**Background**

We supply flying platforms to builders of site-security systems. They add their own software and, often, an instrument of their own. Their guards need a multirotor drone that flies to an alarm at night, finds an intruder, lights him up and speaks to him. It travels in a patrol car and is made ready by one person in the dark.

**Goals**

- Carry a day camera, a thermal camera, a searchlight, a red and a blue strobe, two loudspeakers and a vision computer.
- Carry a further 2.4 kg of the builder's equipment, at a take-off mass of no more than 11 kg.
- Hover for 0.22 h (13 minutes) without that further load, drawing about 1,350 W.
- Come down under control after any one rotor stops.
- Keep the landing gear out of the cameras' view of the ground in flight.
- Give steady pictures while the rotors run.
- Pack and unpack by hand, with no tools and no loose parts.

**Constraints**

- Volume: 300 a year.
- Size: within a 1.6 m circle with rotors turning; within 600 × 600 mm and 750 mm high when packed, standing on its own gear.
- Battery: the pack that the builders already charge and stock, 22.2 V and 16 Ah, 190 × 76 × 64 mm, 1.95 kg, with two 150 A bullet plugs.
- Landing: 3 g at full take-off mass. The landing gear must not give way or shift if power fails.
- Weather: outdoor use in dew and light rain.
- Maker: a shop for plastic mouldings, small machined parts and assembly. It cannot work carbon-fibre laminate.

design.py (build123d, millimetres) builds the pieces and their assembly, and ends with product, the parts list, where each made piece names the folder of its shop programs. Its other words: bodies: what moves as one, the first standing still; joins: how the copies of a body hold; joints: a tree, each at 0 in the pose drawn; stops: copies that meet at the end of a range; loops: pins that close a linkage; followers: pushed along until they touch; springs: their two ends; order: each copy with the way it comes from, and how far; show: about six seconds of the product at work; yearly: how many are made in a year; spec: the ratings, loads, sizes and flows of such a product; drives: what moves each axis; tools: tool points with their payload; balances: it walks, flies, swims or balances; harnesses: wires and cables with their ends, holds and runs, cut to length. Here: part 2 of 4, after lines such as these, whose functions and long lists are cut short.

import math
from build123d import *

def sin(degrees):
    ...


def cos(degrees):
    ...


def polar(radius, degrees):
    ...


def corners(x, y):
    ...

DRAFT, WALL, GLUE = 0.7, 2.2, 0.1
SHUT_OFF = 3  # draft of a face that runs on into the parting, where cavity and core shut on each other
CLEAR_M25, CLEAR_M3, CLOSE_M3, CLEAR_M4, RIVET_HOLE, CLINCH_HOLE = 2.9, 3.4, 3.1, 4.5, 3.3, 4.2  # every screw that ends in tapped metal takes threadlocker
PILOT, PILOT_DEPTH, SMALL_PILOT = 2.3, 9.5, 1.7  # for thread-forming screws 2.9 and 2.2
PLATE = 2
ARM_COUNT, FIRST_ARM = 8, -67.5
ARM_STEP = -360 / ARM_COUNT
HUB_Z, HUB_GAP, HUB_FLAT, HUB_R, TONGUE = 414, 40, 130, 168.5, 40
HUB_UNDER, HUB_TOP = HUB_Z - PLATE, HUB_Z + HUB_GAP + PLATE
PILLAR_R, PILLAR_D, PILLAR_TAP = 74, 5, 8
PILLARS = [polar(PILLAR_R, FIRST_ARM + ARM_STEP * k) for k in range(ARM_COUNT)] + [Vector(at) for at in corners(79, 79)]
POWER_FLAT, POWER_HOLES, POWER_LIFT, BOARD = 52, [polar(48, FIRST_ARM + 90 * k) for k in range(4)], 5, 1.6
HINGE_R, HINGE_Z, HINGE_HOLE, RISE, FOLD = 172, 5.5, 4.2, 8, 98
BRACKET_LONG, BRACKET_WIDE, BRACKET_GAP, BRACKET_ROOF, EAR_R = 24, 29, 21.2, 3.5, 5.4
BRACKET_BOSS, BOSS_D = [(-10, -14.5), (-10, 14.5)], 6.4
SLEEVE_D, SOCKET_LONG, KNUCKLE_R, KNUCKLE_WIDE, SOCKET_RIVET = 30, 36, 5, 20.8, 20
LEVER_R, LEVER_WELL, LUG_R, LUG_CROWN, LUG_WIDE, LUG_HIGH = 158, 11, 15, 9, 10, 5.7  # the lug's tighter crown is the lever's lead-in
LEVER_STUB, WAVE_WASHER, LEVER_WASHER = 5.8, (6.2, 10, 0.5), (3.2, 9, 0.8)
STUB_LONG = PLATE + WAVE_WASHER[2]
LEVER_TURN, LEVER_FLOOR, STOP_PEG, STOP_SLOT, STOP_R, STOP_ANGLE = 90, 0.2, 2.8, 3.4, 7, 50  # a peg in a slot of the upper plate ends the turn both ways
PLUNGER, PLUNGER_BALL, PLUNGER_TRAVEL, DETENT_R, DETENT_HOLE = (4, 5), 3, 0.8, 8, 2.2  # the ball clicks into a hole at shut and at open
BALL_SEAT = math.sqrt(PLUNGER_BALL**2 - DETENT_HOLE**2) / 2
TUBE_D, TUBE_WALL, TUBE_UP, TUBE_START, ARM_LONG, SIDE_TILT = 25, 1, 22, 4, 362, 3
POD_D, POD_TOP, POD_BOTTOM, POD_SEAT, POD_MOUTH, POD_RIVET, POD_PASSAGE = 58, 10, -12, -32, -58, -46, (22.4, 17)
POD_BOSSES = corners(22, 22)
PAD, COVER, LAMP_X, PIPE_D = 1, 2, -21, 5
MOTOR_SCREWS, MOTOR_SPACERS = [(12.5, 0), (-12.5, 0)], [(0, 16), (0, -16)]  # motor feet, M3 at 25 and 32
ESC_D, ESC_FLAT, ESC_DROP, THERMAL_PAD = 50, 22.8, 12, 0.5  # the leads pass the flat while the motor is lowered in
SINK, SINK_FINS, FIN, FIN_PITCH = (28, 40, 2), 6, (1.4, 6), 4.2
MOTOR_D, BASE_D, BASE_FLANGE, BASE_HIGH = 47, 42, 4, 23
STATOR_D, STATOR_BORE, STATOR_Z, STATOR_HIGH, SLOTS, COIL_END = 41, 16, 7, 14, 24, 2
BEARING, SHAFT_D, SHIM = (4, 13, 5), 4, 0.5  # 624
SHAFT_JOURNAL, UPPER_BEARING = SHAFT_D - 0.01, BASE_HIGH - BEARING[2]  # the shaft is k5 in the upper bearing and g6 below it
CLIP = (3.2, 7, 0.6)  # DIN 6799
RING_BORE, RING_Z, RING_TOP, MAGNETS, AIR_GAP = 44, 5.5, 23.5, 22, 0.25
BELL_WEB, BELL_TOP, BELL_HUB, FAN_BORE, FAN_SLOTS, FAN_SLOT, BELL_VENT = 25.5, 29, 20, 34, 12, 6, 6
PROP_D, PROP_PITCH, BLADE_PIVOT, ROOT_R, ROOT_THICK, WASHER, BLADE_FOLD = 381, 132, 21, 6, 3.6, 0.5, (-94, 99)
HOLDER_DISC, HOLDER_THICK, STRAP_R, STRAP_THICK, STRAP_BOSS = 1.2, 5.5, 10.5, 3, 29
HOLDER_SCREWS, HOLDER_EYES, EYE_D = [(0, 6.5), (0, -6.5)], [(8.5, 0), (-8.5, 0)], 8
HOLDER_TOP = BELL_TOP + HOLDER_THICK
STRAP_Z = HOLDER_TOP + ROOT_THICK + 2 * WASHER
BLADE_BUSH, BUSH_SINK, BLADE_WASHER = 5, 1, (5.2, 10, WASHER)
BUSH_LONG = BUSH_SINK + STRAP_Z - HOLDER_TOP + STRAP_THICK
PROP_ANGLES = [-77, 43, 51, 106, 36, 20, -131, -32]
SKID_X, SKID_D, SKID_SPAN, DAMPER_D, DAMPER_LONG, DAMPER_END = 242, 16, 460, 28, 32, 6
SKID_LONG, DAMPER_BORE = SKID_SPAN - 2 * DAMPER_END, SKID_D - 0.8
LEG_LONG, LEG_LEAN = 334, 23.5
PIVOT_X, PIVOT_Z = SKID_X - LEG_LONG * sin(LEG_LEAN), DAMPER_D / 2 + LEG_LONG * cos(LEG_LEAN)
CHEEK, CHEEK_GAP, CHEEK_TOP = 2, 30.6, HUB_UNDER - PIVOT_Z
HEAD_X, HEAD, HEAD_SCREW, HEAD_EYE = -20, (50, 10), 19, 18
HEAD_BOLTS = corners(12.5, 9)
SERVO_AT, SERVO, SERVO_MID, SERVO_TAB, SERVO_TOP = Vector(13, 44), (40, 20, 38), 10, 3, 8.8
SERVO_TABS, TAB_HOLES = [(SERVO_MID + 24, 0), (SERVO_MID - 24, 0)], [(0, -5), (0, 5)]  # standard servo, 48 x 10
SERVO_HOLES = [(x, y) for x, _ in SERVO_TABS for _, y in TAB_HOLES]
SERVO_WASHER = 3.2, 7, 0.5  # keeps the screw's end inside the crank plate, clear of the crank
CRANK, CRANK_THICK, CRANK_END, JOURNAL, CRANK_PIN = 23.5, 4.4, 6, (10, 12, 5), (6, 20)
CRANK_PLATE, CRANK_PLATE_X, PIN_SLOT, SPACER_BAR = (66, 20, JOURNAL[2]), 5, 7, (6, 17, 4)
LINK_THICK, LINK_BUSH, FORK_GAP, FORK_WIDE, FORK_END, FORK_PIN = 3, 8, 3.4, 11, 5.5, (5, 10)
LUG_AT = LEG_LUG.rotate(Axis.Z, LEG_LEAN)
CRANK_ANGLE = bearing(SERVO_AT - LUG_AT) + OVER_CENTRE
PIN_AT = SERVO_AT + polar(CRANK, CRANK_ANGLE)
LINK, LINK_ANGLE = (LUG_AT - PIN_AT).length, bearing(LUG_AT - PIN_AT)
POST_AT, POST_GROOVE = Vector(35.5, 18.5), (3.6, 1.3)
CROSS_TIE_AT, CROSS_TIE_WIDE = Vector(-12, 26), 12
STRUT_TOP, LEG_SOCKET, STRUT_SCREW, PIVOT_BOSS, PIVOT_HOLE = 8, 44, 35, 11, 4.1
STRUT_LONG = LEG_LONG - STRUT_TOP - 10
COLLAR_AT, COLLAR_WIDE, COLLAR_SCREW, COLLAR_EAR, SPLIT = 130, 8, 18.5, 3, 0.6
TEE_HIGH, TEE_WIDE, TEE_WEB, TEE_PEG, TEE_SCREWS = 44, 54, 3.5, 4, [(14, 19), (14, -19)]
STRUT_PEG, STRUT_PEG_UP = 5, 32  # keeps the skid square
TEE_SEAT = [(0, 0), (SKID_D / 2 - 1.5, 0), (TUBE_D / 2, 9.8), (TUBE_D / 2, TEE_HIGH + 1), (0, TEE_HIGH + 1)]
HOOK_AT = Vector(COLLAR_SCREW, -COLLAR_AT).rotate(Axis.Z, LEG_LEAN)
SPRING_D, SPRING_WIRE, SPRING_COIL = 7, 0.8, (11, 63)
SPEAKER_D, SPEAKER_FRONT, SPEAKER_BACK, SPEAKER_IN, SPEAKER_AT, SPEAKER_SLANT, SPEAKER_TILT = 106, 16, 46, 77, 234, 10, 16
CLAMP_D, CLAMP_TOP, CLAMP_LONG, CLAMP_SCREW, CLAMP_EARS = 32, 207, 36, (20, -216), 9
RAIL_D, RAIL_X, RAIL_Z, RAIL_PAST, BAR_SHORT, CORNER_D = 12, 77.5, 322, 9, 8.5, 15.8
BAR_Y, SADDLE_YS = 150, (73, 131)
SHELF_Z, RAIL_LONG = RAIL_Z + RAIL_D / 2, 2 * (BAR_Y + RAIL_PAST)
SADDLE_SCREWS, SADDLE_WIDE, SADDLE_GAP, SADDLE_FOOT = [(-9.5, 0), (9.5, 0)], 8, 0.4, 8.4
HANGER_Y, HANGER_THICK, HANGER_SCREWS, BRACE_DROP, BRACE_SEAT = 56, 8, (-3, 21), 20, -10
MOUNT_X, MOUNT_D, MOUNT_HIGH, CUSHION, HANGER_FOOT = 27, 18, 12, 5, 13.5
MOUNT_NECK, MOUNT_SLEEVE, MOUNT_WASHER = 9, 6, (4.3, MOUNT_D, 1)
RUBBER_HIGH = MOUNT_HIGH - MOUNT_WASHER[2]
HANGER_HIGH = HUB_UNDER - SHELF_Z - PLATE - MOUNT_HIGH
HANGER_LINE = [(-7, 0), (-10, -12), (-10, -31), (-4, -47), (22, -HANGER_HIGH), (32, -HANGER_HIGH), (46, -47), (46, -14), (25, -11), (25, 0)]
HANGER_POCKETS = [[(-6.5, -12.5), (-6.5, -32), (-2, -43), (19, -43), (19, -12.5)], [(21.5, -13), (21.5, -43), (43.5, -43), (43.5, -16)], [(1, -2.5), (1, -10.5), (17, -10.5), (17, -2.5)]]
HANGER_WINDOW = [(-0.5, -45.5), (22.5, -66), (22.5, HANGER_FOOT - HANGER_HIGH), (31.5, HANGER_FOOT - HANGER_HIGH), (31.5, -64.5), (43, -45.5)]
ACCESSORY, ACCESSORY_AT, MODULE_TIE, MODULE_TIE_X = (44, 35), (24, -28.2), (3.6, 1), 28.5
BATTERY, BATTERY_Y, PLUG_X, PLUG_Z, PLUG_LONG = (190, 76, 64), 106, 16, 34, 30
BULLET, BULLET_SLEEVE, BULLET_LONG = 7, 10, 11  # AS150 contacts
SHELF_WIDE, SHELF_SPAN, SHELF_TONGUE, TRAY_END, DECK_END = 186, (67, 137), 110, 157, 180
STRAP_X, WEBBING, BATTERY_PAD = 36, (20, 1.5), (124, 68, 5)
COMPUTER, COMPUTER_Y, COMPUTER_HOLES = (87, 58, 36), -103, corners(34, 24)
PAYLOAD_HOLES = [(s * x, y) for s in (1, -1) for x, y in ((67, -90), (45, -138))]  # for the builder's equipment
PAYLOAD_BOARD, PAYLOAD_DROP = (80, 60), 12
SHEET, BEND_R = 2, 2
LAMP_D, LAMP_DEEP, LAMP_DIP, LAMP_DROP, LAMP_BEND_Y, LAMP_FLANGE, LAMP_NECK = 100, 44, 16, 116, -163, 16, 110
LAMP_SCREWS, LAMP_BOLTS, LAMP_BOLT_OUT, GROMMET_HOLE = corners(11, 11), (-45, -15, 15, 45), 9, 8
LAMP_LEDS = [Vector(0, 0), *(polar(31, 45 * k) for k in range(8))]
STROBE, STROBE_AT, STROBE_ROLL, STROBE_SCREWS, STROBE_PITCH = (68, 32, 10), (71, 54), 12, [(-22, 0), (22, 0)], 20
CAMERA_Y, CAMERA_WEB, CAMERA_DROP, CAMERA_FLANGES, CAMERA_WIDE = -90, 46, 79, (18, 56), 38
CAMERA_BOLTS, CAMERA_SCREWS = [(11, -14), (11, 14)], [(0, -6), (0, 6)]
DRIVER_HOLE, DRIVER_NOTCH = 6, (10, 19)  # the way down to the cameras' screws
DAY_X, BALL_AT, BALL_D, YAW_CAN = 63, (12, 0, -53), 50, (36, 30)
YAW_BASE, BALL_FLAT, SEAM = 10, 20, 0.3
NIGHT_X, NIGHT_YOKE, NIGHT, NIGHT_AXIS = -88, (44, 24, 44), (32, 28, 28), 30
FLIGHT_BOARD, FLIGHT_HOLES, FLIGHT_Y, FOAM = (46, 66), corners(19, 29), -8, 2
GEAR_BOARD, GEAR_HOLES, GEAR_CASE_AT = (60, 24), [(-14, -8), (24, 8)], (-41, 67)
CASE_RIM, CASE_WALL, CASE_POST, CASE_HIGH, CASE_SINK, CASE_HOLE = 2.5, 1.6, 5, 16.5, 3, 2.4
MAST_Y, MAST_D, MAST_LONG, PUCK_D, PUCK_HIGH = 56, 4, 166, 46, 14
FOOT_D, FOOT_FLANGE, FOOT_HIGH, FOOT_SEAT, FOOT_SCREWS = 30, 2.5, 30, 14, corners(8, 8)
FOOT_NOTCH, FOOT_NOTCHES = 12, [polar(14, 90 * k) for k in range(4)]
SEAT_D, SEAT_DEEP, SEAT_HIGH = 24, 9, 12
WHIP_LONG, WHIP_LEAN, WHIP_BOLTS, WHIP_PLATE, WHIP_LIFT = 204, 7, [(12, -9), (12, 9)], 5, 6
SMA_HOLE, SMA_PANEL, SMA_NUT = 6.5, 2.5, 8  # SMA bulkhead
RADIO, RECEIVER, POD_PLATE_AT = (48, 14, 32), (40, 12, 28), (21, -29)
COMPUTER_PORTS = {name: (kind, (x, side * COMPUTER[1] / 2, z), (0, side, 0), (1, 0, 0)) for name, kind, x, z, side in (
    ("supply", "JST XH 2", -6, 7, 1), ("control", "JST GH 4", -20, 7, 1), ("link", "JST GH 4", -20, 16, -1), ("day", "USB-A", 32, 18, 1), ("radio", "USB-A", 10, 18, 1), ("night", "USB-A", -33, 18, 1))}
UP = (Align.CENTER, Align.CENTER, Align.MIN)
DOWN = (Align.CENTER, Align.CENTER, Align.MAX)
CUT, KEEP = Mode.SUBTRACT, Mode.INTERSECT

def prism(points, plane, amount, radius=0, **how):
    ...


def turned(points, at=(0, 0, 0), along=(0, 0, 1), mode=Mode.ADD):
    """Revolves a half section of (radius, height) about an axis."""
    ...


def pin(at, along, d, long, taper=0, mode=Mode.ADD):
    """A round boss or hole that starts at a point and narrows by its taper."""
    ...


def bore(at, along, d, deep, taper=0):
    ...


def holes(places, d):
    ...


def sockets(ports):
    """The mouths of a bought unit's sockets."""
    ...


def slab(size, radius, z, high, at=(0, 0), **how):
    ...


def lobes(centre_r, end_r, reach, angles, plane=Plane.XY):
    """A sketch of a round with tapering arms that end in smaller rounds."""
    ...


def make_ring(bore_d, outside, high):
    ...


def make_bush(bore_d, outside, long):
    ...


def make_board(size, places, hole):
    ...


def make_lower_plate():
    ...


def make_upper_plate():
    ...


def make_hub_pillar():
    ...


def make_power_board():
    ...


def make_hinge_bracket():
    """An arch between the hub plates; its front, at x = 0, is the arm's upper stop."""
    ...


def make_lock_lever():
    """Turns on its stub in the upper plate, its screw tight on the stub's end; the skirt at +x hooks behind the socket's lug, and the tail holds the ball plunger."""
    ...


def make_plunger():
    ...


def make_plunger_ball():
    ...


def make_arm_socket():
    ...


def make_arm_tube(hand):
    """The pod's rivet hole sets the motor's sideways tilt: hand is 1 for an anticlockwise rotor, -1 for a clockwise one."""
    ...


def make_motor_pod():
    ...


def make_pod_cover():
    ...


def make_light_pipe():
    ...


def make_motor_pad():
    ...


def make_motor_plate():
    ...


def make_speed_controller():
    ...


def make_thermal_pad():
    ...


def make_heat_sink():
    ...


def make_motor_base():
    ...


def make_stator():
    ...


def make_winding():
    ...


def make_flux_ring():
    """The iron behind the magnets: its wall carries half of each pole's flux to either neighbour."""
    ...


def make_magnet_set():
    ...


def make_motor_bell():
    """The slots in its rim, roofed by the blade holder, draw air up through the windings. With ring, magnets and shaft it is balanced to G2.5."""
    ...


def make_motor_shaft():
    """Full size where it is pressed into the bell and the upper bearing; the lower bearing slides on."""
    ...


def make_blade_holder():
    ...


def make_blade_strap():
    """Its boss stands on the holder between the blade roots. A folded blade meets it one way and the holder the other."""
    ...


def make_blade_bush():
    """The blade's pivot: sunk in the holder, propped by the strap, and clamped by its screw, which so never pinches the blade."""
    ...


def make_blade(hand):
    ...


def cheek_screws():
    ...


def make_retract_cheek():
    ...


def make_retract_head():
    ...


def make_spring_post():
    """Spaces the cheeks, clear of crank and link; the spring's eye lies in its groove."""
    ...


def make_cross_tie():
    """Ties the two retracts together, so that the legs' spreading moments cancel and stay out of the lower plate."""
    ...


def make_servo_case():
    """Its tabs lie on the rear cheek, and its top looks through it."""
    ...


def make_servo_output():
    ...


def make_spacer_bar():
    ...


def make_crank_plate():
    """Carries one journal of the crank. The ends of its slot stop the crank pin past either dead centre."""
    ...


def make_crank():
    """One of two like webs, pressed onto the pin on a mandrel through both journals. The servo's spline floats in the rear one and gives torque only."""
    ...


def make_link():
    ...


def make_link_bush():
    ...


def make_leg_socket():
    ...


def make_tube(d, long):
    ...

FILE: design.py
def make_strut():
    with BuildPart() as strut:
        add(make_tube(TUBE_D, STRUT_LONG))
        bore((0, -TUBE_D, STRUT_LONG + STRUT_TOP - STRUT_SCREW), (0, 1, 0), CLOSE_M3, 2 * TUBE_D)
        bore((-TUBE_D, 0, STRUT_LONG + STRUT_TOP - LEG_LONG + STRUT_PEG_UP), (1, 0, 0), STRUT_PEG, 2 * TUBE_D)
    return strut.part


def make_skid():
    with BuildPart() as skid:
        add(make_tube(SKID_D, SKID_LONG))
        bore((-SKID_D, 0, SKID_LONG / 2), (1, 0, 0), TEE_PEG, 2 * SKID_D)
    return skid.part


def make_tee_half():
    """One of two like shells that clamp the strut (along x) to the skid (along y)."""
    with BuildPart() as tee:
        turned([(0, 0), (SKID_D / 2 + 1, 0), (TUBE_D / 2 + WALL, 9), (TUBE_D / 2 + WALL, TEE_HIGH + 1), (0, TEE_HIGH + 1)], along=(1, 0, 0))
        pin((0, -TEE_WIDE, 0), (0, 1, 0), SKID_D + 2 * WALL, 2 * TEE_WIDE)
        prism([(0, -25), (19, -25), (38, -13), (38, 13), (19, 25), (0, 25)], Plane.XY, TEE_WEB, 3, taper=2)
        slab((2 * TEE_HIGH, TEE_WIDE), 1, SPLIT, TUBE_D, taper=DRAFT, mode=KEEP)
        turned(TEE_SEAT, along=(1, 0, 0), mode=CUT)
        bore((0, -TEE_WIDE, 0), (0, 1, 0), SKID_D, 2 * TEE_WIDE)
        pin((0, 0, SKID_D / 2 + 0.5), (0, 0, -1), TEE_PEG - 0.1, 3, 3)  # centres the skid
        pin((STRUT_PEG_UP, 0, TUBE_D / 2 + 0.5), (0, 0, -1), STRUT_PEG, 3, 1)
        holes(TEE_SCREWS, CLEAR_M3)
    return tee.part


def make_collar_half():
    with BuildPart() as collar:
        pin((0, -COLLAR_WIDE, 0), (0, 1, 0), TUBE_D + 4, 2 * COLLAR_WIDE)
        Box(4 * COLLAR_SCREW, 2 * COLLAR_WIDE, COLLAR_EAR, align=UP)
        slab((2 * COLLAR_SCREW + 7, COLLAR_WIDE), 3, SPLIT, TUBE_D, taper=DRAFT, mode=KEEP)
        bore((0, -COLLAR_WIDE, 0), (0, 1, 0), TUBE_D, 2 * COLLAR_WIDE)
        holes([(COLLAR_SCREW, 0), (-COLLAR_SCREW, 0)], CLEAR_M25)
    return collar.part


def make_skid_damper():
    r = DAMPER_D / 2
    with BuildPart() as damper:
        turned([(0, 0), (r - 3.5, 0), (r, 6), (r, 15), (r - 1, 16), (r, 17), (r - 0.5, DAMPER_LONG), (0, DAMPER_LONG)])
        fillet(damper.edges().filter_by(GeomType.CIRCLE).sort_by(Axis.Z)[-1], 7)
        bore((0, 0, 0), (0, 0, 1), DAMPER_BORE, DAMPER_LONG - DAMPER_END)
    return damper.part


def make_leg_spring():
    """From the collar's screw at the origin up to the spring post: eye, coil, wire rope, eye. The rope goes slack as the leg rises."""
    span, wire, eye = (POST_AT - HOOK_AT).length - (PILLAR_D - POST_GROOVE[0]) / 2, SPRING_WIRE / 2, (PILLAR_D + SPRING_WIRE) / 2
    low = eye - wire - 1.25
    with BuildPart() as spring:
        with Locations((0, 0, low), (0, 0, span)):
            Torus(eye, wire, rotation=(90, 0, 0))
        start, end = SPRING_COIL
        turned([(0, low + eye), (0.35, low + eye), (0.35, start - 2), (SPRING_D / 2, start), (SPRING_D / 2, end), (0.35, end + 2), (0.35, end + 9), (1.8, end + 9), (1.8, end + 15), (0.35, end + 15),
                (0.35, span - eye), (0, span - eye)])
    return spring.part


def make_speaker_clamp():
    """A slit sleeve for the strut, in the leg's frame, with a stem that points at the speaker's middle."""
    root, way = Vector(0, 0, -SPEAKER_AT), Vector(-cos(SPEAKER_SLANT), 0, -sin(SPEAKER_SLANT))
    x, z = CLAMP_SCREW
    with BuildPart() as clamp:
        pin((0, 0, -CLAMP_TOP), (0, 0, -1), CLAMP_D, CLAMP_LONG)
        chamfer(clamp.edges().filter_by(GeomType.CIRCLE), 1)
        with BuildSketch(Plane.XZ):
            SlotCenterPoint((x / 2, z), (x, z), 12)
        extrude(amount=CLAMP_EARS / 2, both=True)
        pin(root, way, 12, SPEAKER_IN - SPEAKER_D / 2 - 1)
        bore((0, 0, -CLAMP_TOP), (0, 0, -1), TUBE_D, 2 * CLAMP_LONG)
        with Locations((x, 0, z)):
            Box(2 * x, 2 * SPLIT, 2 * CLAMP_LONG, mode=CUT)
        bore((x, -CLAMP_EARS, z), (0, 1, 0), CLEAR_M3, 2 * CLAMP_EARS)
        bore(root, way, CLEAR_M4, SPEAKER_IN)
        bore(root + way * (CLAMP_D / 2 - 0.5), -way, 8, CLAMP_D + 2)  # seat of the screw's head and the driver's way to it
    return clamp.part


def make_speaker_shell():
    r = SPEAKER_D / 2
    with BuildPart() as shell:
        with BuildSketch(Plane.XZ):
            with BuildLine():
                Polyline((r, -6), (r, SPEAKER_FRONT - 2), (r - 2, SPEAKER_FRONT), (r - 4, SPEAKER_FRONT), (r - 4, SPEAKER_FRONT - 4), (r - 9, SPEAKER_FRONT - 4), (r - 9, -8))
                RadiusArc((r - 9, -8), (16, 3 - SPEAKER_BACK), 44)
                Polyline((16, 3 - SPEAKER_BACK), (0, 3 - SPEAKER_BACK), (0, -SPEAKER_BACK), (18, -SPEAKER_BACK))
                RadiusArc((18, -SPEAKER_BACK), (r, -6), -44)
            make_face()
        revolve()
        pin((r - 8, 0, 0), (1, 0, 0), 12, 9)
        bore((r + 1, 0, 0), (-1, 0, 0), 4, 9.5)
    return shell.part


def make_speaker_driver():
    r = SPEAKER_D / 2 - 9
    with BuildPart() as driver:
        turned([(0, -26), (14, -26), (14, -14), (r, 8), (r, 11), (r - 5, 11), (12, -6), (0, -2)])
    return driver.part


def make_speaker_grille():
    with BuildPart() as grille:
        Cylinder(SPEAKER_D / 2 - 4, 2, align=UP)
        with BuildSketch():
            for y in range(-36, 37, 6):
                with Locations((0, y)):
                    SlotOverall(2 * math.sqrt(43**2 - y**2), 3)
        extrude(amount=2, mode=CUT)
    return grille.part


# Payload frame


def make_hanger():
    """Hangs under the lower plate over a rail: a ribbed seat for the accessory plate, and two struts down to a rubber mount."""
    with BuildPart() as hanger:
        prism(HANGER_LINE, Plane.XZ, HANGER_THICK / 2, 2, taper=DRAFT)
        prism(HANGER_WINDOW, Plane.XZ, HANGER_THICK / 2, 0.8, taper=-1, mode=CUT)
        for pocket in HANGER_POCKETS:
            prism(pocket, Plane.XZ.offset(WALL / 2), HANGER_THICK / 2, 2, taper=-1, mode=CUT)
        mirror(about=Plane.XZ)
        with BuildPart():
            pin((BRACE_SEAT - 12, 0, -BRACE_DROP), (1, 0, 0), RAIL_D + 2 * WALL, 15)
            prism([(BRACE_SEAT - 12, -10), (BRACE_SEAT + 2, -10), (BRACE_SEAT + 2.3, 0), (BRACE_SEAT + 2, 10), (BRACE_SEAT - 12, 10)], Plane.XY, -HANGER_HIGH, mode=KEEP)
        bore((BRACE_SEAT, 0, -BRACE_DROP), (-1, 0, 0), RAIL_D + GLUE, 13, -0.5)
        for x in HANGER_SCREWS:
            bore((x, 0, 0), (0, 0, -1), PILOT, PILOT_DEPTH)
        bore((MOUNT_X, 0, -HANGER_HIGH), (0, 0, 1), CLEAR_M4, HANGER_FOOT + 1)
    return hanger.part


def make_accessory_plate():
    with BuildPart() as plate:
        slab(ACCESSORY, 3, 0, PLATE)
        with BuildSketch():
            SlotOverall(12, 4, rotation=90)
        extrude(amount=PLATE, mode=CUT)
    return plate.part


def make_module_tie(size):
    """Round a module, the accessory plate and the hanger behind it, from the middle of the module's back."""
    (wide, thick), back, rise = MODULE_TIE, PLATE + HANGER_THICK, ACCESSORY_AT[1] - POD_PLATE_AT[1]
    top, bottom = rise + ACCESSORY[1] / 2, rise - ACCESSORY[1] / 2
    with BuildPart() as band:
        with BuildSketch(Plane.YZ):
            inside = Polygon((back, top), (0, top), (-size[1], size[2] / 2), (-size[1], -size[2] / 2), (0, bottom), (back, bottom), align=None)
            offset(amount=thick)
            add(inside, mode=CUT)
        extrude(amount=wide / 2, both=True)
        with Locations((0, 0, top)):
            Box(wide + 2, 5, 4, align=(Align.CENTER, Align.MAX, Align.MIN))
    return band.part


def make_brace():
    return make_tube(RAIL_D, 2 * (RAIL_X + BRACE_SEAT))


def make_rail():
    """Cross-drilled for the bolts that keep the damper plates from turning on it."""
    with BuildPart() as rail:
        add(make_tube(RAIL_D, RAIL_LONG))
        for y in (-HANGER_Y, HANGER_Y):
            bore((0, -RAIL_D, RAIL_LONG / 2 + y), (0, 1, 0), CLOSE_M3, 2 * RAIL_D)
    return rail.part


def make_cross_bar():
    return make_tube(RAIL_D, 2 * (RAIL_X - BAR_SHORT))


def make_rail_corner():
    """Caps a rail, which comes from +y, and takes a cross bar from +x."""
    with BuildPart() as corner:
        pin((0, -RAIL_PAST - 3, 0), (0, 1, 0), CORNER_D, 2 * RAIL_PAST + 5)
        fillet(corner.edges().filter_by(GeomType.CIRCLE).sort_by(Axis.Y)[0], 3)
        turned([(0, 0), (CORNER_D / 2 - 3, 0), (0, 0.4)], (0, -RAIL_PAST - 3, 0), (0, -1, 0))
        pin((0, 0, 0), (1, 0, 0), CORNER_D - 0.4, BAR_SHORT + 13)
        bore((0, -RAIL_PAST, 0), (0, 1, 0), RAIL_D + GLUE, 3 * RAIL_PAST, -0.5)
        bore((BAR_SHORT, 0, 0), (1, 0, 0), RAIL_D + GLUE, 14, -0.5)
    return corner.part


def make_rail_saddle():
    """Draws a rail, along y, up against a plate."""
    top = RAIL_D / 2 - SADDLE_GAP
    with BuildPart() as saddle:
        extrude(lobes(RAIL_D / 2 + WALL, RAIL_D / 2 + WALL + 0.4, RAIL_D, [90], Plane.XZ), SADDLE_WIDE, both=True)
        with BuildSketch(-Plane.XY.offset(top)):
            Rectangle(3 * RAIL_D, SADDLE_WIDE)
        extrude(amount=2 * RAIL_D, taper=DRAFT, mode=KEEP)
        for at in SADDLE_SCREWS:
            pin((*at, top), (0, 0, -1), BOSS_D, 9, DRAFT)
        pin((0, 0, 0), (0, 0, -1), BOSS_D, SADDLE_FOOT, DRAFT)
        extrude(saddle_seat(), SADDLE_WIDE, both=True, mode=CUT)
        Hole(CLOSE_M3 / 2)
        for at in SADDLE_SCREWS:
            bore((*at, top), (0, 0, -1), PILOT + 0.1, 9, DRAFT)
    return saddle.part


def saddle_seat():
    return lobes(RAIL_D / 2, RAIL_D / 2 + RAIL_D * sin(SHUT_OFF), RAIL_D, [90], Plane.XZ)


def make_rubber_mount():
    """The upper half, with its neck in the damper plate. The plate lies on the lower half, and a bolt runs through both, so the frame can't drop."""
    with BuildPart() as mount:
        Cylinder(MOUNT_D / 2, RUBBER_HIGH, align=UP)
        fillet(mount.edges().filter_by(GeomType.CIRCLE), 3.5)
        Cylinder(MOUNT_NECK / 2, PLATE, align=DOWN)
        Hole(MOUNT_SLEEVE / 2)
    return mount.part


def make_mount_cushion():
    with BuildPart() as cushion:
        Cylinder(MOUNT_D / 2, CUSHION, align=DOWN)
        fillet(cushion.edges().filter_by(GeomType.CIRCLE), 1.5)
        Hole(MOUNT_SLEEVE / 2)
    return cushion.part


def make_damper_plate():
    with BuildPart() as plate:
        prism([(-15, -10.5), (MOUNT_X + 10, -10.5), (MOUNT_X + 10, 10.5), (-15, 10.5)], Plane.XY, PLATE, 5)
        holes(SADDLE_SCREWS, CLEAR_M3)
        holes([(MOUNT_X, 0)], MOUNT_NECK)
        Hole(CLOSE_M3 / 2)
    return plate.part


def shelf(end):
    """A plate on four saddles, with a tongue that runs over the cross bar and between two folded arms to y = end."""
    way, (inner, outer) = math.copysign(1, end), SHELF_SPAN
    half = [(SHELF_WIDE / 2, inner), (SHELF_WIDE / 2, outer), (SHELF_TONGUE / 2, outer), (SHELF_TONGUE / 2, abs(end))]
    prism([(way * x, way * y) for x, y in half + [(-x, y) for x, y in half[::-1]]], Plane.XY, PLATE, 3)
    holes([(s * RAIL_X + x, way * y) for s in (1, -1) for x, _ in SADDLE_SCREWS for y in SADDLE_YS], CLEAR_M3)


def make_battery_tray():
    with BuildPart() as tray:
        shelf(TRAY_END)
        with BuildSketch(), Locations((0, BATTERY_Y)):
            with Locations(*corners(STRAP_X, (BATTERY[1] + WEBBING[1]) / 2)):
                SlotOverall(WEBBING[0] + 5, 4)
            with GridLocations(26, 0, 5, 1):
                SlotOverall(36, 12, rotation=90)
        extrude(amount=PLATE, mode=CUT)
    return tray.part


def make_battery():
    """Plus is a socket and minus a shrouded pin, so that the plugs can't be crossed."""
    mouth = BATTERY[1] / 2 + 6
    with BuildPart() as battery:
        Box(*BATTERY, align=UP)
        fillet(battery.edges(), 4)
        for x, d in ((PLUG_X, BULLET), (-PLUG_X, BULLET_SLEEVE)):
            pin((x, mouth, PLUG_Z), (0, -1, 0), 14, 6)
            bore((x, mouth, PLUG_Z), (0, -1, 0), d, BULLET_LONG + 1)
        pin((-PLUG_X, mouth - 2, PLUG_Z), (0, -1, 0), BULLET, BULLET_LONG)
    return battery.part


def make_battery_plug(male):
    r = BULLET / 2
    contact = [(0, -BULLET_LONG), (r, -BULLET_LONG), (r, 0)] if male else [(0, 0), (r, 0), (r, -BULLET_LONG), (BULLET_SLEEVE / 2, -BULLET_LONG), (BULLET_SLEEVE / 2, 0)]
    with BuildPart() as plug:
        turned([*contact, (7, 0), (7, 14), (6, 15), (6, PLUG_LONG - 5), (4.5, PLUG_LONG), (0, PLUG_LONG)])
    return plug.part


def make_battery_pad():
    with BuildPart() as pad:
        slab(BATTERY_PAD, 4, 0, BATTERY_PAD[2])
    return pad.part


def make_battery_strap():
    under = PLATE + BATTERY_PAD[2]
    with BuildPart() as strap:
        with BuildSketch(Plane.YZ), Locations((0, (BATTERY[2] - under) / 2)):
            RectangleRounded(BATTERY[1] + 2 * WEBBING[1], BATTERY[2] + under + 2 * WEBBING[1], WEBBING[1] + 1)
            RectangleRounded(BATTERY[1], BATTERY[2] + under, 1, mode=CUT)
        extrude(amount=WEBBING[0] / 2, both=True)
    return strap.part


def make_payload_deck():
    with BuildPart() as deck:
        shelf(-DECK_END)
        slab((50, 34), 6, 0, PLATE, (0, COMPUTER_Y), mode=CUT)
        holes([(x, COMPUTER_Y + y) for x, y in COMPUTER_HOLES] + deck_bolts() + PAYLOAD_HOLES, CLEAR_M3)
        holes([(x, CAMERA_Y + y) for x in (DAY_X, NIGHT_X) for _, y in CAMERA_SCREWS], DRIVER_HOLE)
    return deck.part


def deck_bolts():
    return [(x, LAMP_BEND_Y - LAMP_BOLT_OUT) for x in LAMP_BOLTS] + [(s * (CAMERA_WEB + x), CAMERA_Y + y) for s in (1, -1) for x, y in CAMERA_BOLTS]


def strobe_places():
    return [Pos(s * STROBE_AT[0], STROBE_AT[1]) * Rot(0, 0, -s * STROBE_ROLL) for s in (1, -1)]


def lamp_face(top):
    """A sketch of the lamp bracket's face, about the lamp's axis, up to the given height."""
    half = [(18, -30), (38, -10), (38, 38), (100, 28), (108, 62), (LAMP_NECK / 2, 84), (LAMP_NECK / 2, top)]
    with BuildSketch() as face:
        Polygon(*half, *[(-x, y) for x, y in half[::-1]], align=None)
        fillet([v for v in face.vertices() if v.Y < top - 1], 5)
        with Locations((0, 92)):
            RectangleRounded(60, 30, 8, mode=CUT)
        with Locations(*LAMP_SCREWS):
            Circle(CLEAR_M4 / 2, mode=CUT)
        with Locations(*strobe_places()), Locations(*STROBE_SCREWS):
            Circle(CLEAR_M3 / 2, mode=CUT)
        with Locations(Pos(), *strobe_places()):
            Circle(GROMMET_HOLE / 2, mode=CUT)
    return face.sketch


def make_lamp_bracket():
    centre, mid, bend = Vector(LAMP_DROP, SHEET + BEND_R), BEND_R + SHEET / 2, 90 - LAMP_DIP
    heel = centre + polar(mid, bend - 90)
    with BuildPart() as bracket:
        extrude(lamp_face(LAMP_DROP), SHEET)
        edge = bracket.faces().sort_by(Axis.Y)[-1]
        revolve(edge, Axis((0, centre.X, centre.Y), (1, 0, 0)), bend)
        with BuildSketch(Plane((0, heel.X, heel.Y), (1, 0, 0), (0, -sin(bend), cos(bend)))):
            Rectangle(LAMP_NECK, LAMP_FLANGE, align=(Align.CENTER, Align.MIN))
            with Locations(*[(x, LAMP_BOLT_OUT) for x in LAMP_BOLTS]):
                Circle(CLINCH_HOLE / 2, mode=CUT)
        extrude(amount=SHEET / 2, both=True)
    return bracket.part


def make_searchlight_body():
    r = LAMP_D / 2
    with BuildPart() as body:
        with BuildSketch(Plane.XY.offset(4)), PolarLocations(0, 12, angular_range=180):
            Rectangle(LAMP_D - 6, 2)
        extrude(amount=26)
        turned([(0, 4), (r - 14, 4), (r - 2, 30), (0, 30)], mode=KEEP)
        turned([(0, 0), (21, 0), (21, 12), (r - 8, 27), (r, 29), (r, LAMP_DEEP - 2), (r - 2, LAMP_DEEP), (r - 5, LAMP_DEEP), (r - 5, 30), (0, 30)])
        pin((0, 0, 0), (0, 0, -1), GROMMET_HOLE - 1, 5)
        for at in LAMP_SCREWS:
            bore((*at, 0), (0, 0, 1), 4, 9)
    return body.part


def make_searchlight_leds():
    with BuildPart() as leds:
        Cylinder(LAMP_D / 2 - 5, BOARD, align=UP)
        for at in LAMP_LEDS:
            pin(at + (0, 0, BOARD), (0, 0, 1), 6, 2.5, 20)
    return leds.part


def make_searchlight_reflector():
    with BuildPart() as reflector:
        Cylinder(LAMP_D / 2 - 5, 9, align=UP)
        for at in LAMP_LEDS:
            bore(at, (0, 0, 1), 8, 9, -38)
    return reflector.part


def make_disc(d, thick):
    with BuildPart() as disc:
        Cylinder(d / 2, thick, align=UP)
    return disc.part

def make_strobe_body():
    with BuildPart() as body:
        slab(STROBE, 6, 0, STROBE[2])
        pin((0, 0, 0), (0, 0, -1), GROMMET_HOLE - 1, 5)
        for at in STROBE_SCREWS:
            bore((*at, 0), (0, 0, 1), 3, 8)
    return body.part


def make_strobe_lens():
    with BuildPart() as lens:
        slab((STROBE[0] - 3, STROBE[1] - 4), 6, 0, 3)
        with GridLocations(STROBE_PITCH, 0, 3, 1):
            Cylinder(9, 8, align=UP)
        fillet(lens.edges().group_by(Axis.Z)[-1], 4)
    return lens.part


def make_camera_bracket():
    """A channel: the short flange lies under the deck, and either camera hangs from the long one."""
    short, long = CAMERA_FLANGES
    with BuildPart() as bracket:
        with BuildSketch(Plane.XZ) as section:
            Polygon((short, 0), (0, 0), (0, -CAMERA_DROP), (long, -CAMERA_DROP), (long, SHEET - CAMERA_DROP), (SHEET, SHEET - CAMERA_DROP), (SHEET, -SHEET), (short, -SHEET), align=None)
            fillet(section.vertices().group_by(Axis.X)[1], BEND_R)
            fillet(section.vertices().group_by(Axis.X)[0], BEND_R + SHEET)
        extrude(amount=CAMERA_WIDE / 2, both=True)
        for at in CAMERA_BOLTS:
            bore((*at, 0), (0, 0, -1), CLEAR_M3, SHEET)
        slab(DRIVER_NOTCH, 2, -SHEET, SHEET, (short, 0), mode=CUT)
        for x in (DAY_X, -NIGHT_X):
            for _, y in CAMERA_SCREWS:
                bore((x - CAMERA_WEB, y, -CAMERA_DROP), (0, 0, 1), CLEAR_M3, SHEET)
    return bracket.part


def make_day_camera():
    """The gimbal's base, with the pan motor."""
    with BuildPart() as base:
        Cylinder(YAW_CAN[0] / 2, YAW_BASE, align=DOWN)
        bore((0, 0, -YAW_BASE), (0, 0, 1), 6.05, 6)
        for at in CAMERA_SCREWS:
            bore((*at, 0), (0, 0, -1), 3, 8)
    return base.part


def make_day_yoke():
    """Pans under the base; the arm beside the ball holds the tilt motor."""
    flat = Vector(BALL_AT) - (BALL_FLAT + SEAM, 0, 0)
    with BuildPart() as yoke:
        pin((0, 0, -YAW_BASE - SEAM), (0, 0, -1), YAW_CAN[0], YAW_CAN[1] - 2)
        fillet(yoke.edges().sort_by(Axis.Z)[0], 2)
        with Locations(BALL_AT):
            Sphere(BALL_D / 2 + SEAM, mode=CUT)
        with BuildPart():
            with BuildSketch(Plane.YZ.offset(flat.X)):
                SlotCenterPoint((0, flat.Z + 12), (0, flat.Z), 24)
            extrude(amount=-YAW_CAN[0] / 2)
            Cylinder(YAW_CAN[0] / 2 - SEAM, 2 * BALL_D, align=DOWN, mode=KEEP)
        pin((0, 0, -YAW_BASE - SEAM), (0, 0, 1), 6, 6 + SEAM)
        bore(flat, (-1, 0, 0), 8.05, 6)
    return yoke.part


def lens_barrel(front):
    pin((0, 0, 0), (0, -1, 0), 24, front)
    bore((0, -front, 0), (0, 1, 0), 19, 3)


def make_day_ball():
    with BuildPart() as ball:
        Sphere(BALL_D / 2)
        split(bisect_by=Plane.YZ.offset(-BALL_FLAT))
        pin((-BALL_FLAT, 0, 0), (-1, 0, 0), 8, 6 + SEAM)
        lens_barrel(BALL_D / 2 + 2)
    return ball.part


def make_night_yoke():
    """Holds the thermal camera between two arms, one with the tilt motor."""
    with BuildPart() as yoke:
        Box(*NIGHT_YOKE, align=DOWN)
        fillet(yoke.edges().filter_by(Axis.X).group_by(Axis.Z)[0], 8)
        with Locations((0, 0, -9)):
            Box(NIGHT[0] + 2 * SEAM, *NIGHT_YOKE[1:], align=DOWN, mode=CUT)
        bore((-NIGHT[0] / 2 - 4, 0, -NIGHT_AXIS), (1, 0, 0), 8.05, NIGHT[0] + 8)
        for at in CAMERA_SCREWS:
            bore((*at, 0), (0, 0, -1), 3, 8)
    return yoke.part


def make_night_camera():
    with BuildPart() as camera:
        Box(*NIGHT)
        fillet(camera.edges().filter_by(Axis.X), 4)
        pin((-NIGHT[0] / 2 - 4, 0, 0), (1, 0, 0), 8, NIGHT[0] + 8)
        lens_barrel(NIGHT[1] / 2 + 10)
    return camera.part


def make_computer():
    with BuildPart() as computer:
        slab(COMPUTER, 3, 0, COMPUTER[2])
        with Locations((0, 0, COMPUTER[2])), GridLocations(6, 0, 13, 1):
            Box(4, COMPUTER[1], 12, align=DOWN, mode=CUT)
        for at in COMPUTER_HOLES:
            bore((*at, 0), (0, 0, 1), 3, 8)
        sockets(COMPUTER_PORTS)
    return computer.part


def make_payload_board():
    return make_board(PAYLOAD_BOARD, COMPUTER_HOLES, 3.2)


# Avionics


def make_flight_board():
    return make_board(FLIGHT_BOARD, FLIGHT_HOLES, CASE_HOLE)


def make_retract_board():
    return make_board(GEAR_BOARD, GEAR_HOLES, CASE_HOLE)


def grown(size, by):
    return size[0] + 2 * by, size[1] + 2 * by


def make_case_base(board, places):
    with BuildPart() as base:
        slab(grown(board, CASE_RIM), 4, 0, CASE_POST + BOARD)
        slab(grown(board, CASE_RIM - CASE_WALL), 2.5, CASE_WALL, CASE_HIGH, mode=CUT)
        for at in places:
            pin((*at, 0), (0, 0, 1), 7, CASE_POST)
        holes(places, SMALL_PILOT)
    return base.part


def make_case_lid(board, places, ports):
    high = CASE_HIGH - CASE_POST - BOARD
    with BuildPart() as lid:
        slab(grown(board, CASE_RIM), 4, 0, high)
        fillet(lid.edges().group_by(Axis.Z)[-1], 1.5)
        slab(grown(board, CASE_RIM - CASE_WALL), 2.5, 0, high - CASE_WALL, mode=CUT)
        for at in places:
            pin((*at, 0), (0, 0, 1), 5, high - CASE_WALL)
            pin((*at, high - CASE_WALL), (0, 0, -1), 7.5, CASE_SINK)
            bore((*at, high), (0, 0, -1), 4.7, CASE_SINK)
        holes(places, CASE_HOLE)
        for side, y, wide in ports:
            with Locations((side * (board[0] / 2 + CASE_RIM), y)):
                Box(2 * CASE_RIM, wide, 5.5, align=UP, mode=CUT)
    return lid.part


def make_flight_pad():
    with BuildPart() as pad:
        slab(grown(FLIGHT_BOARD, -2), 4, 0, FOAM)
    return pad.part


def make_mast_foot():
    with BuildPart() as foot:
        turned([(0, 0), (FOOT_D / 2, 0), (FOOT_D / 2, FOOT_FLANGE), (6.5, FOOT_FLANGE), (6.5, FOOT_HIGH - 8), (4, FOOT_HIGH), (0, FOOT_HIGH)])
        bore((0, 0, FOOT_SEAT), (0, 0, 1), MAST_D + GLUE, FOOT_HIGH)
        holes(FOOT_SCREWS, CLEAR_M3)
        holes(FOOT_NOTCHES, FOOT_NOTCH)
    return foot.part


def make_mast():
    return make_disc(MAST_D, MAST_LONG)


def make_mast_seat():
    with BuildPart() as seat:
        turned([(0, 0), (4, 0), (4, SEAT_HIGH - 2), (SEAT_D / 2, SEAT_HIGH - 2), (SEAT_D / 2, SEAT_HIGH), (0, SEAT_HIGH)])
        bore((0, 0, 0), (0, 0, 1), MAST_D + GLUE, SEAT_DEEP)
    return seat.part


def make_gps_puck():
    with BuildPart() as puck:
        Cylinder(PUCK_D / 2, PUCK_HIGH, align=UP)
        fillet(puck.edges().sort_by(Axis.Z)[-1], 5)
        fillet(puck.edges().sort_by(Axis.Z)[0], 2)
    return puck.part


def whip_seat():
    return Pos(0, 0, WHIP_LIFT) * Rot(0, WHIP_LEAN, 0)


def make_antenna_bracket():
    seat = Plane(whip_seat())
    with BuildPart() as bracket:
        prism([(-9, -8), (17, -16), (17, 16), (-9, 8)], Plane.XY, WHIP_PLATE, 4)
        pin(seat.origin, -seat.z_dir, 13, 3)
        bore(seat.origin, -seat.z_dir, SMA_HOLE, 2 * WHIP_LIFT)
        with BuildSketch(seat.offset(-SMA_PANEL)):
            RegularPolygon(SMA_NUT / 2 + 0.2, 6, major_radius=False, rotation=30)
        extrude(amount=-WHIP_LIFT, mode=CUT)
        holes(WHIP_BOLTS, CLEAR_M3)
    return bracket.part


def make_whip_antenna():
    with BuildPart() as whip:
        turned([(0, -9), (3.15, -9), (3.15, 0), (6, 0), (6, 22), (5.2, 23), (6.5, 24), (6.5, 150), (4, 165), (3.5, WHIP_LONG), (0, WHIP_LONG)])
        fillet(whip.edges().sort_by(Axis.Z)[-1], 2)
    return whip.part


def make_module(size, ports):
    with BuildPart() as module:
        Box(*size, align=(Align.CENTER, Align.MAX, Align.CENTER))
        fillet(module.edges().filter_by(Axis.Y), 3)
        chamfer(module.edges().group_by(Axis.Y)[0], 1)
        sockets(ports)
    return module.part


# Standard parts

BUTTON_HEADS = {2.5: (4.7, 1.4, 1.5), 3: (5.7, 1.65, 2), 4: (7.6, 2.2, 2.5)}  # ISO 7380: across, high, key
PAN_HEADS = {2.2: (4.2, 1.8), 2.9: (5.5, 2.4)}
NUTS = {2.5: (5, 2, 2.75), 3: (5.5, 2.4, 4), 4: (7, 3.2, 5), 6.3: (SMA_NUT, 2, 2)}  # over the flats, hexagon, overall


def make_screw(d, long):
    across, high, key = BUTTON_HEADS[d]
    with BuildPart() as screw:
        turned([(0, -long), (d / 2, -long), (d / 2, 0), (across / 2, 0), (across / 2 - 0.2, 0.4 * high), (across / 4, high), (0, high)])
        with BuildSketch(Plane.XY.offset(high)):
            RegularPolygon(key / 2, 6, major_radius=False)
        extrude(amount=-0.7 * high, mode=CUT)
    return screw.part


def make_tapping_screw(d, long):
    across, high = PAN_HEADS[d]
    with BuildPart() as screw:
        turned([(0, -long), (0.1 * d, -long), (d / 2, 0.8 * d - long), (d / 2, 0), (across / 2, 0), (across / 2, 0.6 * high), (across / 3, high), (0, high)])
        with BuildSketch(Plane.XY.offset(high)):
            Rectangle(d, d / 4)
            Rectangle(d / 4, d)
        extrude(amount=-high / 2, mode=CUT)
    return screw.part


def make_nut(d):
    flats, hexagon, high = NUTS[d]
    with BuildPart() as nut:
        with BuildSketch():
            RegularPolygon(flats / 2, 6, major_radius=False, rotation=30)
        extrude(amount=hexagon)
        Cylinder(flats / 2 - 0.2, high, align=UP)
        Hole(d / 2)
    return nut.part


def make_spacer(long):
    """M3, male and female: the hexagon stands on z = 0 and the stud points down."""
    with BuildPart() as spacer:
        with BuildSketch():
            RegularPolygon(2.5, 6, major_radius=False)
        extrude(amount=long)
        Cylinder(1.5, 6, align=DOWN)
        bore((0, 0, long), (0, 0, -1), 3, 8)
    return spacer.part


def make_clinch_nut():
    with BuildPart() as nut:
        Cylinder(3.15, 1.5, align=UP)
        Cylinder(CLINCH_HOLE / 2, 0.9, align=DOWN)
        Hole(1.5)
    return nut.part


def make_dowel(d, long):
    with BuildPart() as dowel:
        Cylinder(d / 2, long, align=UP)
        chamfer(dowel.edges().filter_by(GeomType.CIRCLE), d / 10)
    return dowel.part


def make_rivet():
    grip = (SLEEVE_D - TUBE_D) / 2 + TUBE_WALL + 0.25
    with BuildPart() as rivet:
        turned([(0.8, 0.9), (2.2, 0.8), (3.2, 0), (1.6, 0), (1.6, -grip), (2.2, -grip), (2.2, -grip - 1), (0.8, -grip - 1.8)])
    return rivet.part


def make_clip():
    groove, outside, thick = CLIP
    with BuildPart() as clip:
        add(make_ring(groove, outside, thick))
        prism([(0, -1.2), (outside, -2), (outside, 2), (0, 1.2)], Plane.XY, thick, mode=CUT)
    return clip.part


# Places

FLIP, AFT, FORE = Rot(180, 0, 0), Rot(-90, 0, 0), Rot(90, 0, 0)  # a piece's z points down, aft or forward
SIDES = {1: "left", -1: "right"}
HANDS = [(-1) ** k for k in range(ARM_COUNT)]
STATIONS = [Rot(0, 0, FIRST_ARM + ARM_STEP * k) * Pos(0, 0, HUB_Z) for k in range(ARM_COUNT)]
BRACKETS = [at * Pos(HUB_R, 0, 0) for at in STATIONS]
LEVERS = [at * Pos(LEVER_R, 0, HUB_GAP + PLATE) for at in STATIONS]
ARMS = [at * Pos(HINGE_R, 0, HINGE_Z) * Rot(0, -RISE, 0) for at in STATIONS]
PODS = [at * Pos(ARM_LONG, 0, TUBE_UP) * Rot(hand * SIDE_TILT, 0, 0) for at, hand in zip(ARMS, HANDS)]
ESCS = [at * Pos(0, 0, POD_TOP + PAD - ESC_DROP - BOARD) for at in PODS]
MOTORS = [at * Pos(0, 0, POD_TOP + PAD + PLATE) for at in PODS]
ROTORS = [at * Rot(0, 0, angle) for at, angle in zip(MOTORS, PROP_ANGLES)]
BLADE_SEATS = [Rot(0, 0, angle) * Pos(BLADE_PIVOT, 0, HOLDER_TOP) for angle in (0, 180)]
BLADE_ROOTS = [at * Pos(0, 0, WASHER + ROOT_THICK / 2) for at in BLADE_SEATS]
OUTWARD = {1: Rot(0, 0, 0), -1: Rot(0, 0, 180)}
LEGS = {s: OUTWARD[s] * Pos(PIVOT_X, 0, PIVOT_Z) * Rot(0, -LEG_LEAN, 0) for s in SIDES}
HEADS = [Pos(s * (PIVOT_X + HEAD_X), 0, HUB_UNDER) for s in SIDES]
STEMS = {s: LEGS[s] * Pos(0, 0, -SPEAKER_AT) * Rot(0, -SPEAKER_SLANT, 0) for s in SIDES}
SPEAKERS = [STEMS[s] * Pos(-SPEAKER_IN, 0, 0) * Rot(s * (90 + SPEAKER_TILT), 0, 0) for s in SIDES]
HANGERS = [Pos(s * RAIL_X, y, HUB_UNDER) * OUTWARD[s] for s in SIDES for y in (-HANGER_Y, HANGER_Y)]
DAMPER_PLATES = [at * Pos(0, 0, SHELF_Z - HUB_UNDER) for at in HANGERS]
MOUNTS = [at * Pos(MOUNT_X, 0, 0) for at in DAMPER_PLATES]
ACCESSORIES = [Pos(s * (RAIL_X + ACCESSORY_AT[0]), 0, HUB_UNDER + ACCESSORY_AT[1]) * way * Pos(0, 0, HANGER_Y + HANGER_THICK / 2) for s in SIDES for way in (FORE, AFT)]
SADDLES = [Pos(x, y, RAIL_Z) for reach in (HANGER_Y, *SADDLE_YS) for x, y in corners(RAIL_X, reach)]
CORNERS = [Plane((s * RAIL_X, y, RAIL_Z), (-s, 0, 0), (0, 0, -s * way)).location for y, way in ((-BAR_Y, 1), (BAR_Y, -1)) for s in SIDES]
PACK = Pos(0, BATTERY_Y, SHELF_Z + PLATE + BATTERY_PAD[2])
PLUGS = [PACK * Pos(x, BATTERY[1] / 2 + 6, PLUG_Z) * AFT for x in (PLUG_X, -PLUG_X)]
LAMP_PLATE = Pos(0, LAMP_BEND_Y, SHELF_Z - SHEET - BEND_R) * Rot(90 + LAMP_DIP, 0, 0) * Pos(0, -LAMP_DROP, -SHEET - BEND_R)
LAMP = LAMP_PLATE * Pos(0, 0, SHEET)
STROBES = [LAMP * at for at in strobe_places()]
DAY_CAMERA, NIGHT_CAMERA = (Pos(x, CAMERA_Y, SHELF_Z - CAMERA_DROP) for x in (DAY_X, NIGHT_X))
DAY_EYE, NIGHT_EYE = (at * Rot(LAMP_DIP, 0, 0) for at in (DAY_CAMERA * Pos(BALL_AT), NIGHT_CAMERA * Pos(0, 0, -NIGHT_AXIS)))
BRAIN = Pos(0, COMPUTER_Y, SHELF_Z + PLATE)
PAYLOAD = Pos(0, COMPUTER_Y, SHELF_Z - PAYLOAD_DROP) * Rot(0, 180, 0)
POWER = Pos(0, 0, HUB_Z + POWER_LIFT)
FLIGHT = Pos(0, FLIGHT_Y, HUB_TOP + FOAM)
FOOT = Pos(0, MAST_Y, HUB_TOP)
SEAT = FOOT * Pos(0, 0, FOOT_SEAT + MAST_LONG - SEAT_DEEP)
PUCK = SEAT * Pos(0, 0, SEAT_HIGH)
WHIP_FOOT = Pos(-HUB_FLAT, 0, HUB_TOP)
WHIP = WHIP_FOOT * whip_seat()
RECEIVER_AT, RADIO_AT = (Pos(s * (RAIL_X + POD_PLATE_AT[0]), -HANGER_Y - HANGER_THICK / 2 - PLATE, HUB_UNDER + POD_PLATE_AT[1]) for s in SIDES)


def gear(s, at, y, facing=-1, turn=0):
    """A place in the retract of side s: at is outward and up from the pivot, and z faces forward (-1) or aft (1)."""
    x, z = tuple(at)[:2]
    return Plane((s * (PIVOT_X + x), y, PIVOT_Z + z), (s * cos(turn), 0, sin(turn)), (0, facing, 0)).location


def gears(places, y, facing=-1, turn=0):
    return [gear(s, at, y, facing, turn) for s in SIDES for at in places]


def on_leg(*places):
    return [Vector(at).rotate(Axis.Z, LEG_LEAN) for at in places]


def spots(places, z, turn=Rot()):
    return [Pos(x, y, z) * turn for x, y, *_ in places]


def copies(piece, frames, *places):
    """The piece at each of the places in each of the frames."""
    return [frame * at * piece for frame in frames for at in places or [Pos()]]


CHEEK_IN, CHEEK_OUT, PLATE_OUT = CHEEK_GAP / 2, CHEEK_GAP / 2 + CHEEK, CHEEK_GAP / 2 - SPACER_BAR[2]
SERVOS = gears([SERVO_AT], CHEEK_OUT + SERVO_TAB)
CRANK_PLATES = [gear(s, SERVO_AT, aft * (PLATE_OUT - JOURNAL[2] / 2) + s * JOURNAL[2] / 2, -s) for s in SIDES for aft in (1, -1)]
GEAR_CASE = gear(1, GEAR_CASE_AT, CHEEK_OUT, 1)
COLLAR_SCREWS = on_leg((COLLAR_SCREW, -COLLAR_AT), (-COLLAR_SCREW, -COLLAR_AT))
TEES = [Pos(0, 0, -LEG_LONG) * Rot(0, 0, angle) * Rot(0, -90, 0) for angle in (180, 0)]

if __name__ == "__main__":
    socket, strap, light_pipe, strobe_lens = make_arm_socket(), make_blade_strap(), make_light_pipe(), make_strobe_lens()
    former, m3x8, m3x10, m3x12, m3_nut, m4_nut = make_tapping_screw(2.9, 9.5), make_screw(3, 8), make_screw(3, 10), make_screw(3, 12), make_nut(3), make_nut(4)
    legs, bearing_seats, rivet_out = LEGS.values(), (Pos(), Pos(0, 0, UPPER_BEARING)), Pos(0, 0, SLEEVE_D / 2)
    assembly = Compound(children=[
        Pos(0, 0, HUB_UNDER) * make_lower_plate(),  # Lower plate-1
        Pos(0, 0, HUB_TOP - PLATE) * make_upper_plate(),  # Upper plate-1
        *copies(make_hub_pillar(), spots(PILLARS, HUB_Z)),  # Hub pillar
        *copies(m3x8, spots(PILLARS, HUB_Z), Pos(0, 0, -PLATE) * FLIP, Pos(0, 0, HUB_GAP + PLATE)),  # Pillar screw
        POWER * make_power_board(),  # Power board-1
        *copies(make_ring(3.2, 6, POWER_LIFT), spots(POWER_HOLES, HUB_Z)),  # Power board spacer
        *copies(make_screw(3, 14), [POWER], *spots(POWER_HOLES, BOARD)),  # Power board screw
        *copies(m3_nut, spots(POWER_HOLES, HUB_UNDER, FLIP)),  # Power board nut
        *copies(make_hinge_bracket(), BRACKETS),  # Hinge bracket
        *copies(former, BRACKETS, *spots(BRACKET_BOSS, -PLATE, FLIP)),  # Lower bracket screw
        *copies(former, BRACKETS, *spots(BRACKET_BOSS, HUB_GAP + PLATE)),  # Upper bracket screw
        *copies(make_lock_lever(), LEVERS),  # Lock lever
        *copies(make_plunger(), LEVERS, Pos(-DETENT_R, 0, LEVER_FLOOR)),  # Plunger
        *copies(make_plunger_ball(), LEVERS, Pos(-DETENT_R, 0, BALL_SEAT)),  # Plunger ball
        *copies(make_ring(*WAVE_WASHER), LEVERS, Pos(0, 0, -STUB_LONG)),  # Wave washer
        *copies(make_ring(*LEVER_WASHER), LEVERS, Pos(0, 0, -STUB_LONG) * FLIP),  # Lever washer
        *copies(former, LEVERS, Pos(0, 0, -STUB_LONG - LEVER_WASHER[2]) * FLIP),  # Lever screw
        *copies(make_screw(4, 35), ARMS, FORE * Pos(0, 0, BRACKET_WIDE / 2)),  # Hinge screw
        *copies(m4_nut, ARMS, AFT * Pos(0, 0, BRACKET_WIDE / 2)),  # Hinge nut
        *copies(socket, ARMS[:2]),  # Front arm socket
        *copies(socket, ARMS[2:]),  # Arm socket
        *copies(make_arm_tube(1), ARMS[::2], Pos(TUBE_START, 0, TUBE_UP)),  # Arm tube CCW
        *copies(make_arm_tube(-1), ARMS[1::2], Pos(TUBE_START, 0, TUBE_UP)),  # Arm tube CW
        *copies(make_rivet(), ARMS, *[Pos(SOCKET_RIVET, 0, TUBE_UP) * way * rivet_out for way in (FORE, AFT)]),  # Socket rivet
        *copies(make_motor_pod(), PODS),  # Motor pod
        *copies(make_rivet(), PODS, Pos(POD_RIVET, 0, 0) * rivet_out),  # Pod rivet
        *copies(make_pod_cover(), PODS, Pos(0, 0, POD_BOTTOM - COVER)),  # Pod cover
        *copies(former, PODS, *spots(POD_BOSSES, POD_BOTTOM - COVER, FLIP)),  # Cover screw
        *copies(light_pipe, PODS[:2], Pos(LAMP_X, 0, POD_BOTTOM - COVER)),  # Red light pipe
        *copies(light_pipe, PODS[2:], Pos(LAMP_X, 0, POD_BOTTOM - COVER)),  # Green light pipe
        *copies(make_motor_pad(), PODS, Pos(0, 0, POD_TOP)),  # Motor pad
        *copies(make_motor_plate(), MOTORS, Pos(0, 0, -PLATE)),  # Motor plate
        *copies(make_tapping_screw(2.9, 13), MOTORS, *spots(POD_BOSSES, 0)),  # Motor plate screw
        *copies(make_screw(3, 6), MOTORS, *spots(MOTOR_SCREWS, -PLATE, FLIP)),  # Motor screw
        *copies(make_spacer(ESC_DROP), MOTORS, *spots(MOTOR_SPACERS, -PLATE, FLIP)),  # Controller spacer
        *copies(make_speed_controller(), ESCS),  # Speed controller
        *copies(make_thermal_pad(), ESCS, Pos(0, 0, -THERMAL_PAD)),  # Thermal pad
        *copies(make_heat_sink(), ESCS, Pos(0, 0, -THERMAL_PAD)),  # Heat sink
        *copies(m3x10, ESCS, *spots(MOTOR_SPACERS, -THERMAL_PAD - SINK[2], FLIP)),  # Heat sink screw
        *copies(make_motor_base(), MOTORS),  # Motor base
        *copies(make_stator(), MOTORS, Pos(0, 0, STATOR_Z)),  # Stator
        *copies(make_winding(), MOTORS, Pos(0, 0, STATOR_Z)),  # Winding
        *copies(make_ring(7, *BEARING[1:]), MOTORS, *bearing_seats),  # Bearing outer ring
        *copies(make_ring(BEARING[0], 6.9, BEARING[2]), MOTORS, *bearing_seats),  # Bearing inner ring
        *copies(make_motor_shaft(), ROTORS),  # Motor shaft
        *copies(make_clip(), ROTORS, Pos(0, 0, -CLIP[2] - 0.05)),  # Shaft clip
        *copies(make_ring(SHAFT_D + 0.1, 6.5, SHIM), ROTORS, Pos(0, 0, BASE_HIGH)),  # Shaft shim
        *copies(make_motor_bell(), ROTORS),  # Motor bell
        *copies(make_flux_ring(), ROTORS, Pos(0, 0, RING_Z)),  # Flux ring
        *copies(make_magnet_set(), ROTORS, Pos(0, 0, STATOR_Z)),  # Magnet set
        *copies(make_blade_holder(), ROTORS, Pos(0, 0, BELL_TOP)),  # Blade holder
        *copies(make_blade(1), ROTORS[::2], *BLADE_ROOTS),  # Propeller blade CCW
        *copies(make_blade(-1), ROTORS[1::2], *BLADE_ROOTS),  # Propeller blade CW
        *copies(make_blade_bush(), ROTORS, *[at * Pos(0, 0, BUSH_LONG - BUSH_SINK) * FLIP for at in BLADE_SEATS]),  # Blade bush
        *copies(make_ring(*BLADE_WASHER), ROTORS, *BLADE_SEATS),  # Blade wave washer
        *copies(make_ring(*BLADE_WASHER), ROTORS, *[at * Pos(0, 0, WASHER + ROOT_THICK) for at in BLADE_SEATS]),  # Blade washer
        *copies(strap, ROTORS[:2], Pos(0, 0, STRAP_Z)),  # Front blade strap
        *copies(strap, ROTORS[2:], Pos(0, 0, STRAP_Z)),  # Blade strap
        *copies(make_screw(3, 14), ROTORS, *[at * Pos(0, 0, STRAP_Z + STRAP_THICK - HOLDER_TOP) for at in BLADE_SEATS]),  # Blade screw
        *copies(make_screw(3, 18), ROTORS, *spots(HOLDER_SCREWS, STRAP_Z + STRAP_THICK)),  # Holder screw
        *copies(make_retract_head(), HEADS),  # Retract head
        *copies(m3x10, HEADS, *spots(HEAD_BOLTS, PLATE)),  # Head screw
        *copies(make_retract_cheek(), [gear(s, (0, 0), y + s * CHEEK / 2, -s) for s in SIDES for y in (CHEEK_IN + CHEEK / 2, -CHEEK_IN - CHEEK / 2)]),  # Retract cheek
        *copies(m3x8, gears(cheek_screws(), CHEEK_OUT, 1)),  # Rear cheek screw
        *copies(m3x8, gears(cheek_screws(), -CHEEK_OUT)),  # Front cheek screw
        *copies(make_spring_post(), gears([POST_AT], CHEEK_IN)),  # Spring post
        *copies(make_cross_tie(), [Pos(0, 0, PIVOT_Z + CROSS_TIE_AT.Y) * way * Pos(0, 0, CHEEK_OUT) for way in (AFT, FORE)]),  # Cross tie
        *copies(m3x10, [at for aft in (1, -1) for at in gears([CROSS_TIE_AT], aft * (CHEEK_OUT + PLATE), aft)]),  # Cross tie screw
        *copies(make_clinch_nut(), [gear(s, CROSS_TIE_AT, aft * CHEEK_IN, -aft) for s in SIDES for aft in (1, -1)]),  # Cross tie nut
        *copies(make_servo_case(), SERVOS),  # Servo case
        *copies(make_servo_output(), gears([SERVO_AT], CHEEK_OUT + SERVO_TAB, turn=CRANK_ANGLE)),  # Servo output
        *copies(make_ring(*SERVO_WASHER), SERVOS, *spots(SERVO_HOLES, 0, FLIP)),  # Servo washer
        *copies(make_screw(3, 14), SERVOS, *spots(SERVO_HOLES, -SERVO_WASHER[2], FLIP)),  # Servo screw
        *copies(make_spacer_bar(), [gear(s, SERVO_AT, aft * CHEEK_IN, aft) for s in SIDES for aft in (1, -1)], *spots(SERVO_TABS, 0)),  # Spacer bar
        *copies(make_crank_plate(), CRANK_PLATES),  # Crank plate
        *copies(m3x10, gears([SERVO_AT], -CHEEK_OUT), *spots(SERVO_HOLES, 0)),  # Crank plate screw
        *copies(make_bush(*JOURNAL), CRANK_PLATES),  # Journal bush
        *copies(make_crank(), [gear(s, SERVO_AT, aft * FORK_GAP / 2, aft, CRANK_ANGLE) for s in SIDES for aft in (1, -1)]),  # Crank
        *copies(make_dowel(*CRANK_PIN), gears([PIN_AT], CRANK_PIN[1] / 2)),  # Crank pin
        *copies(make_link(), gears([PIN_AT], LINK_THICK / 2, turn=LINK_ANGLE)),  # Link
        *copies(make_link_bush(), gears([PIN_AT], LINK_THICK / 2)),  # Link bush
        *copies(make_dowel(*FORK_PIN), gears([LUG_AT], FORK_PIN[1] / 2)),  # Fork pin
        *copies(make_leg_socket(), legs),  # Leg socket
        *copies(make_screw(4, 40), gears([(0, 0)], -CHEEK_OUT)),  # Leg pivot screw
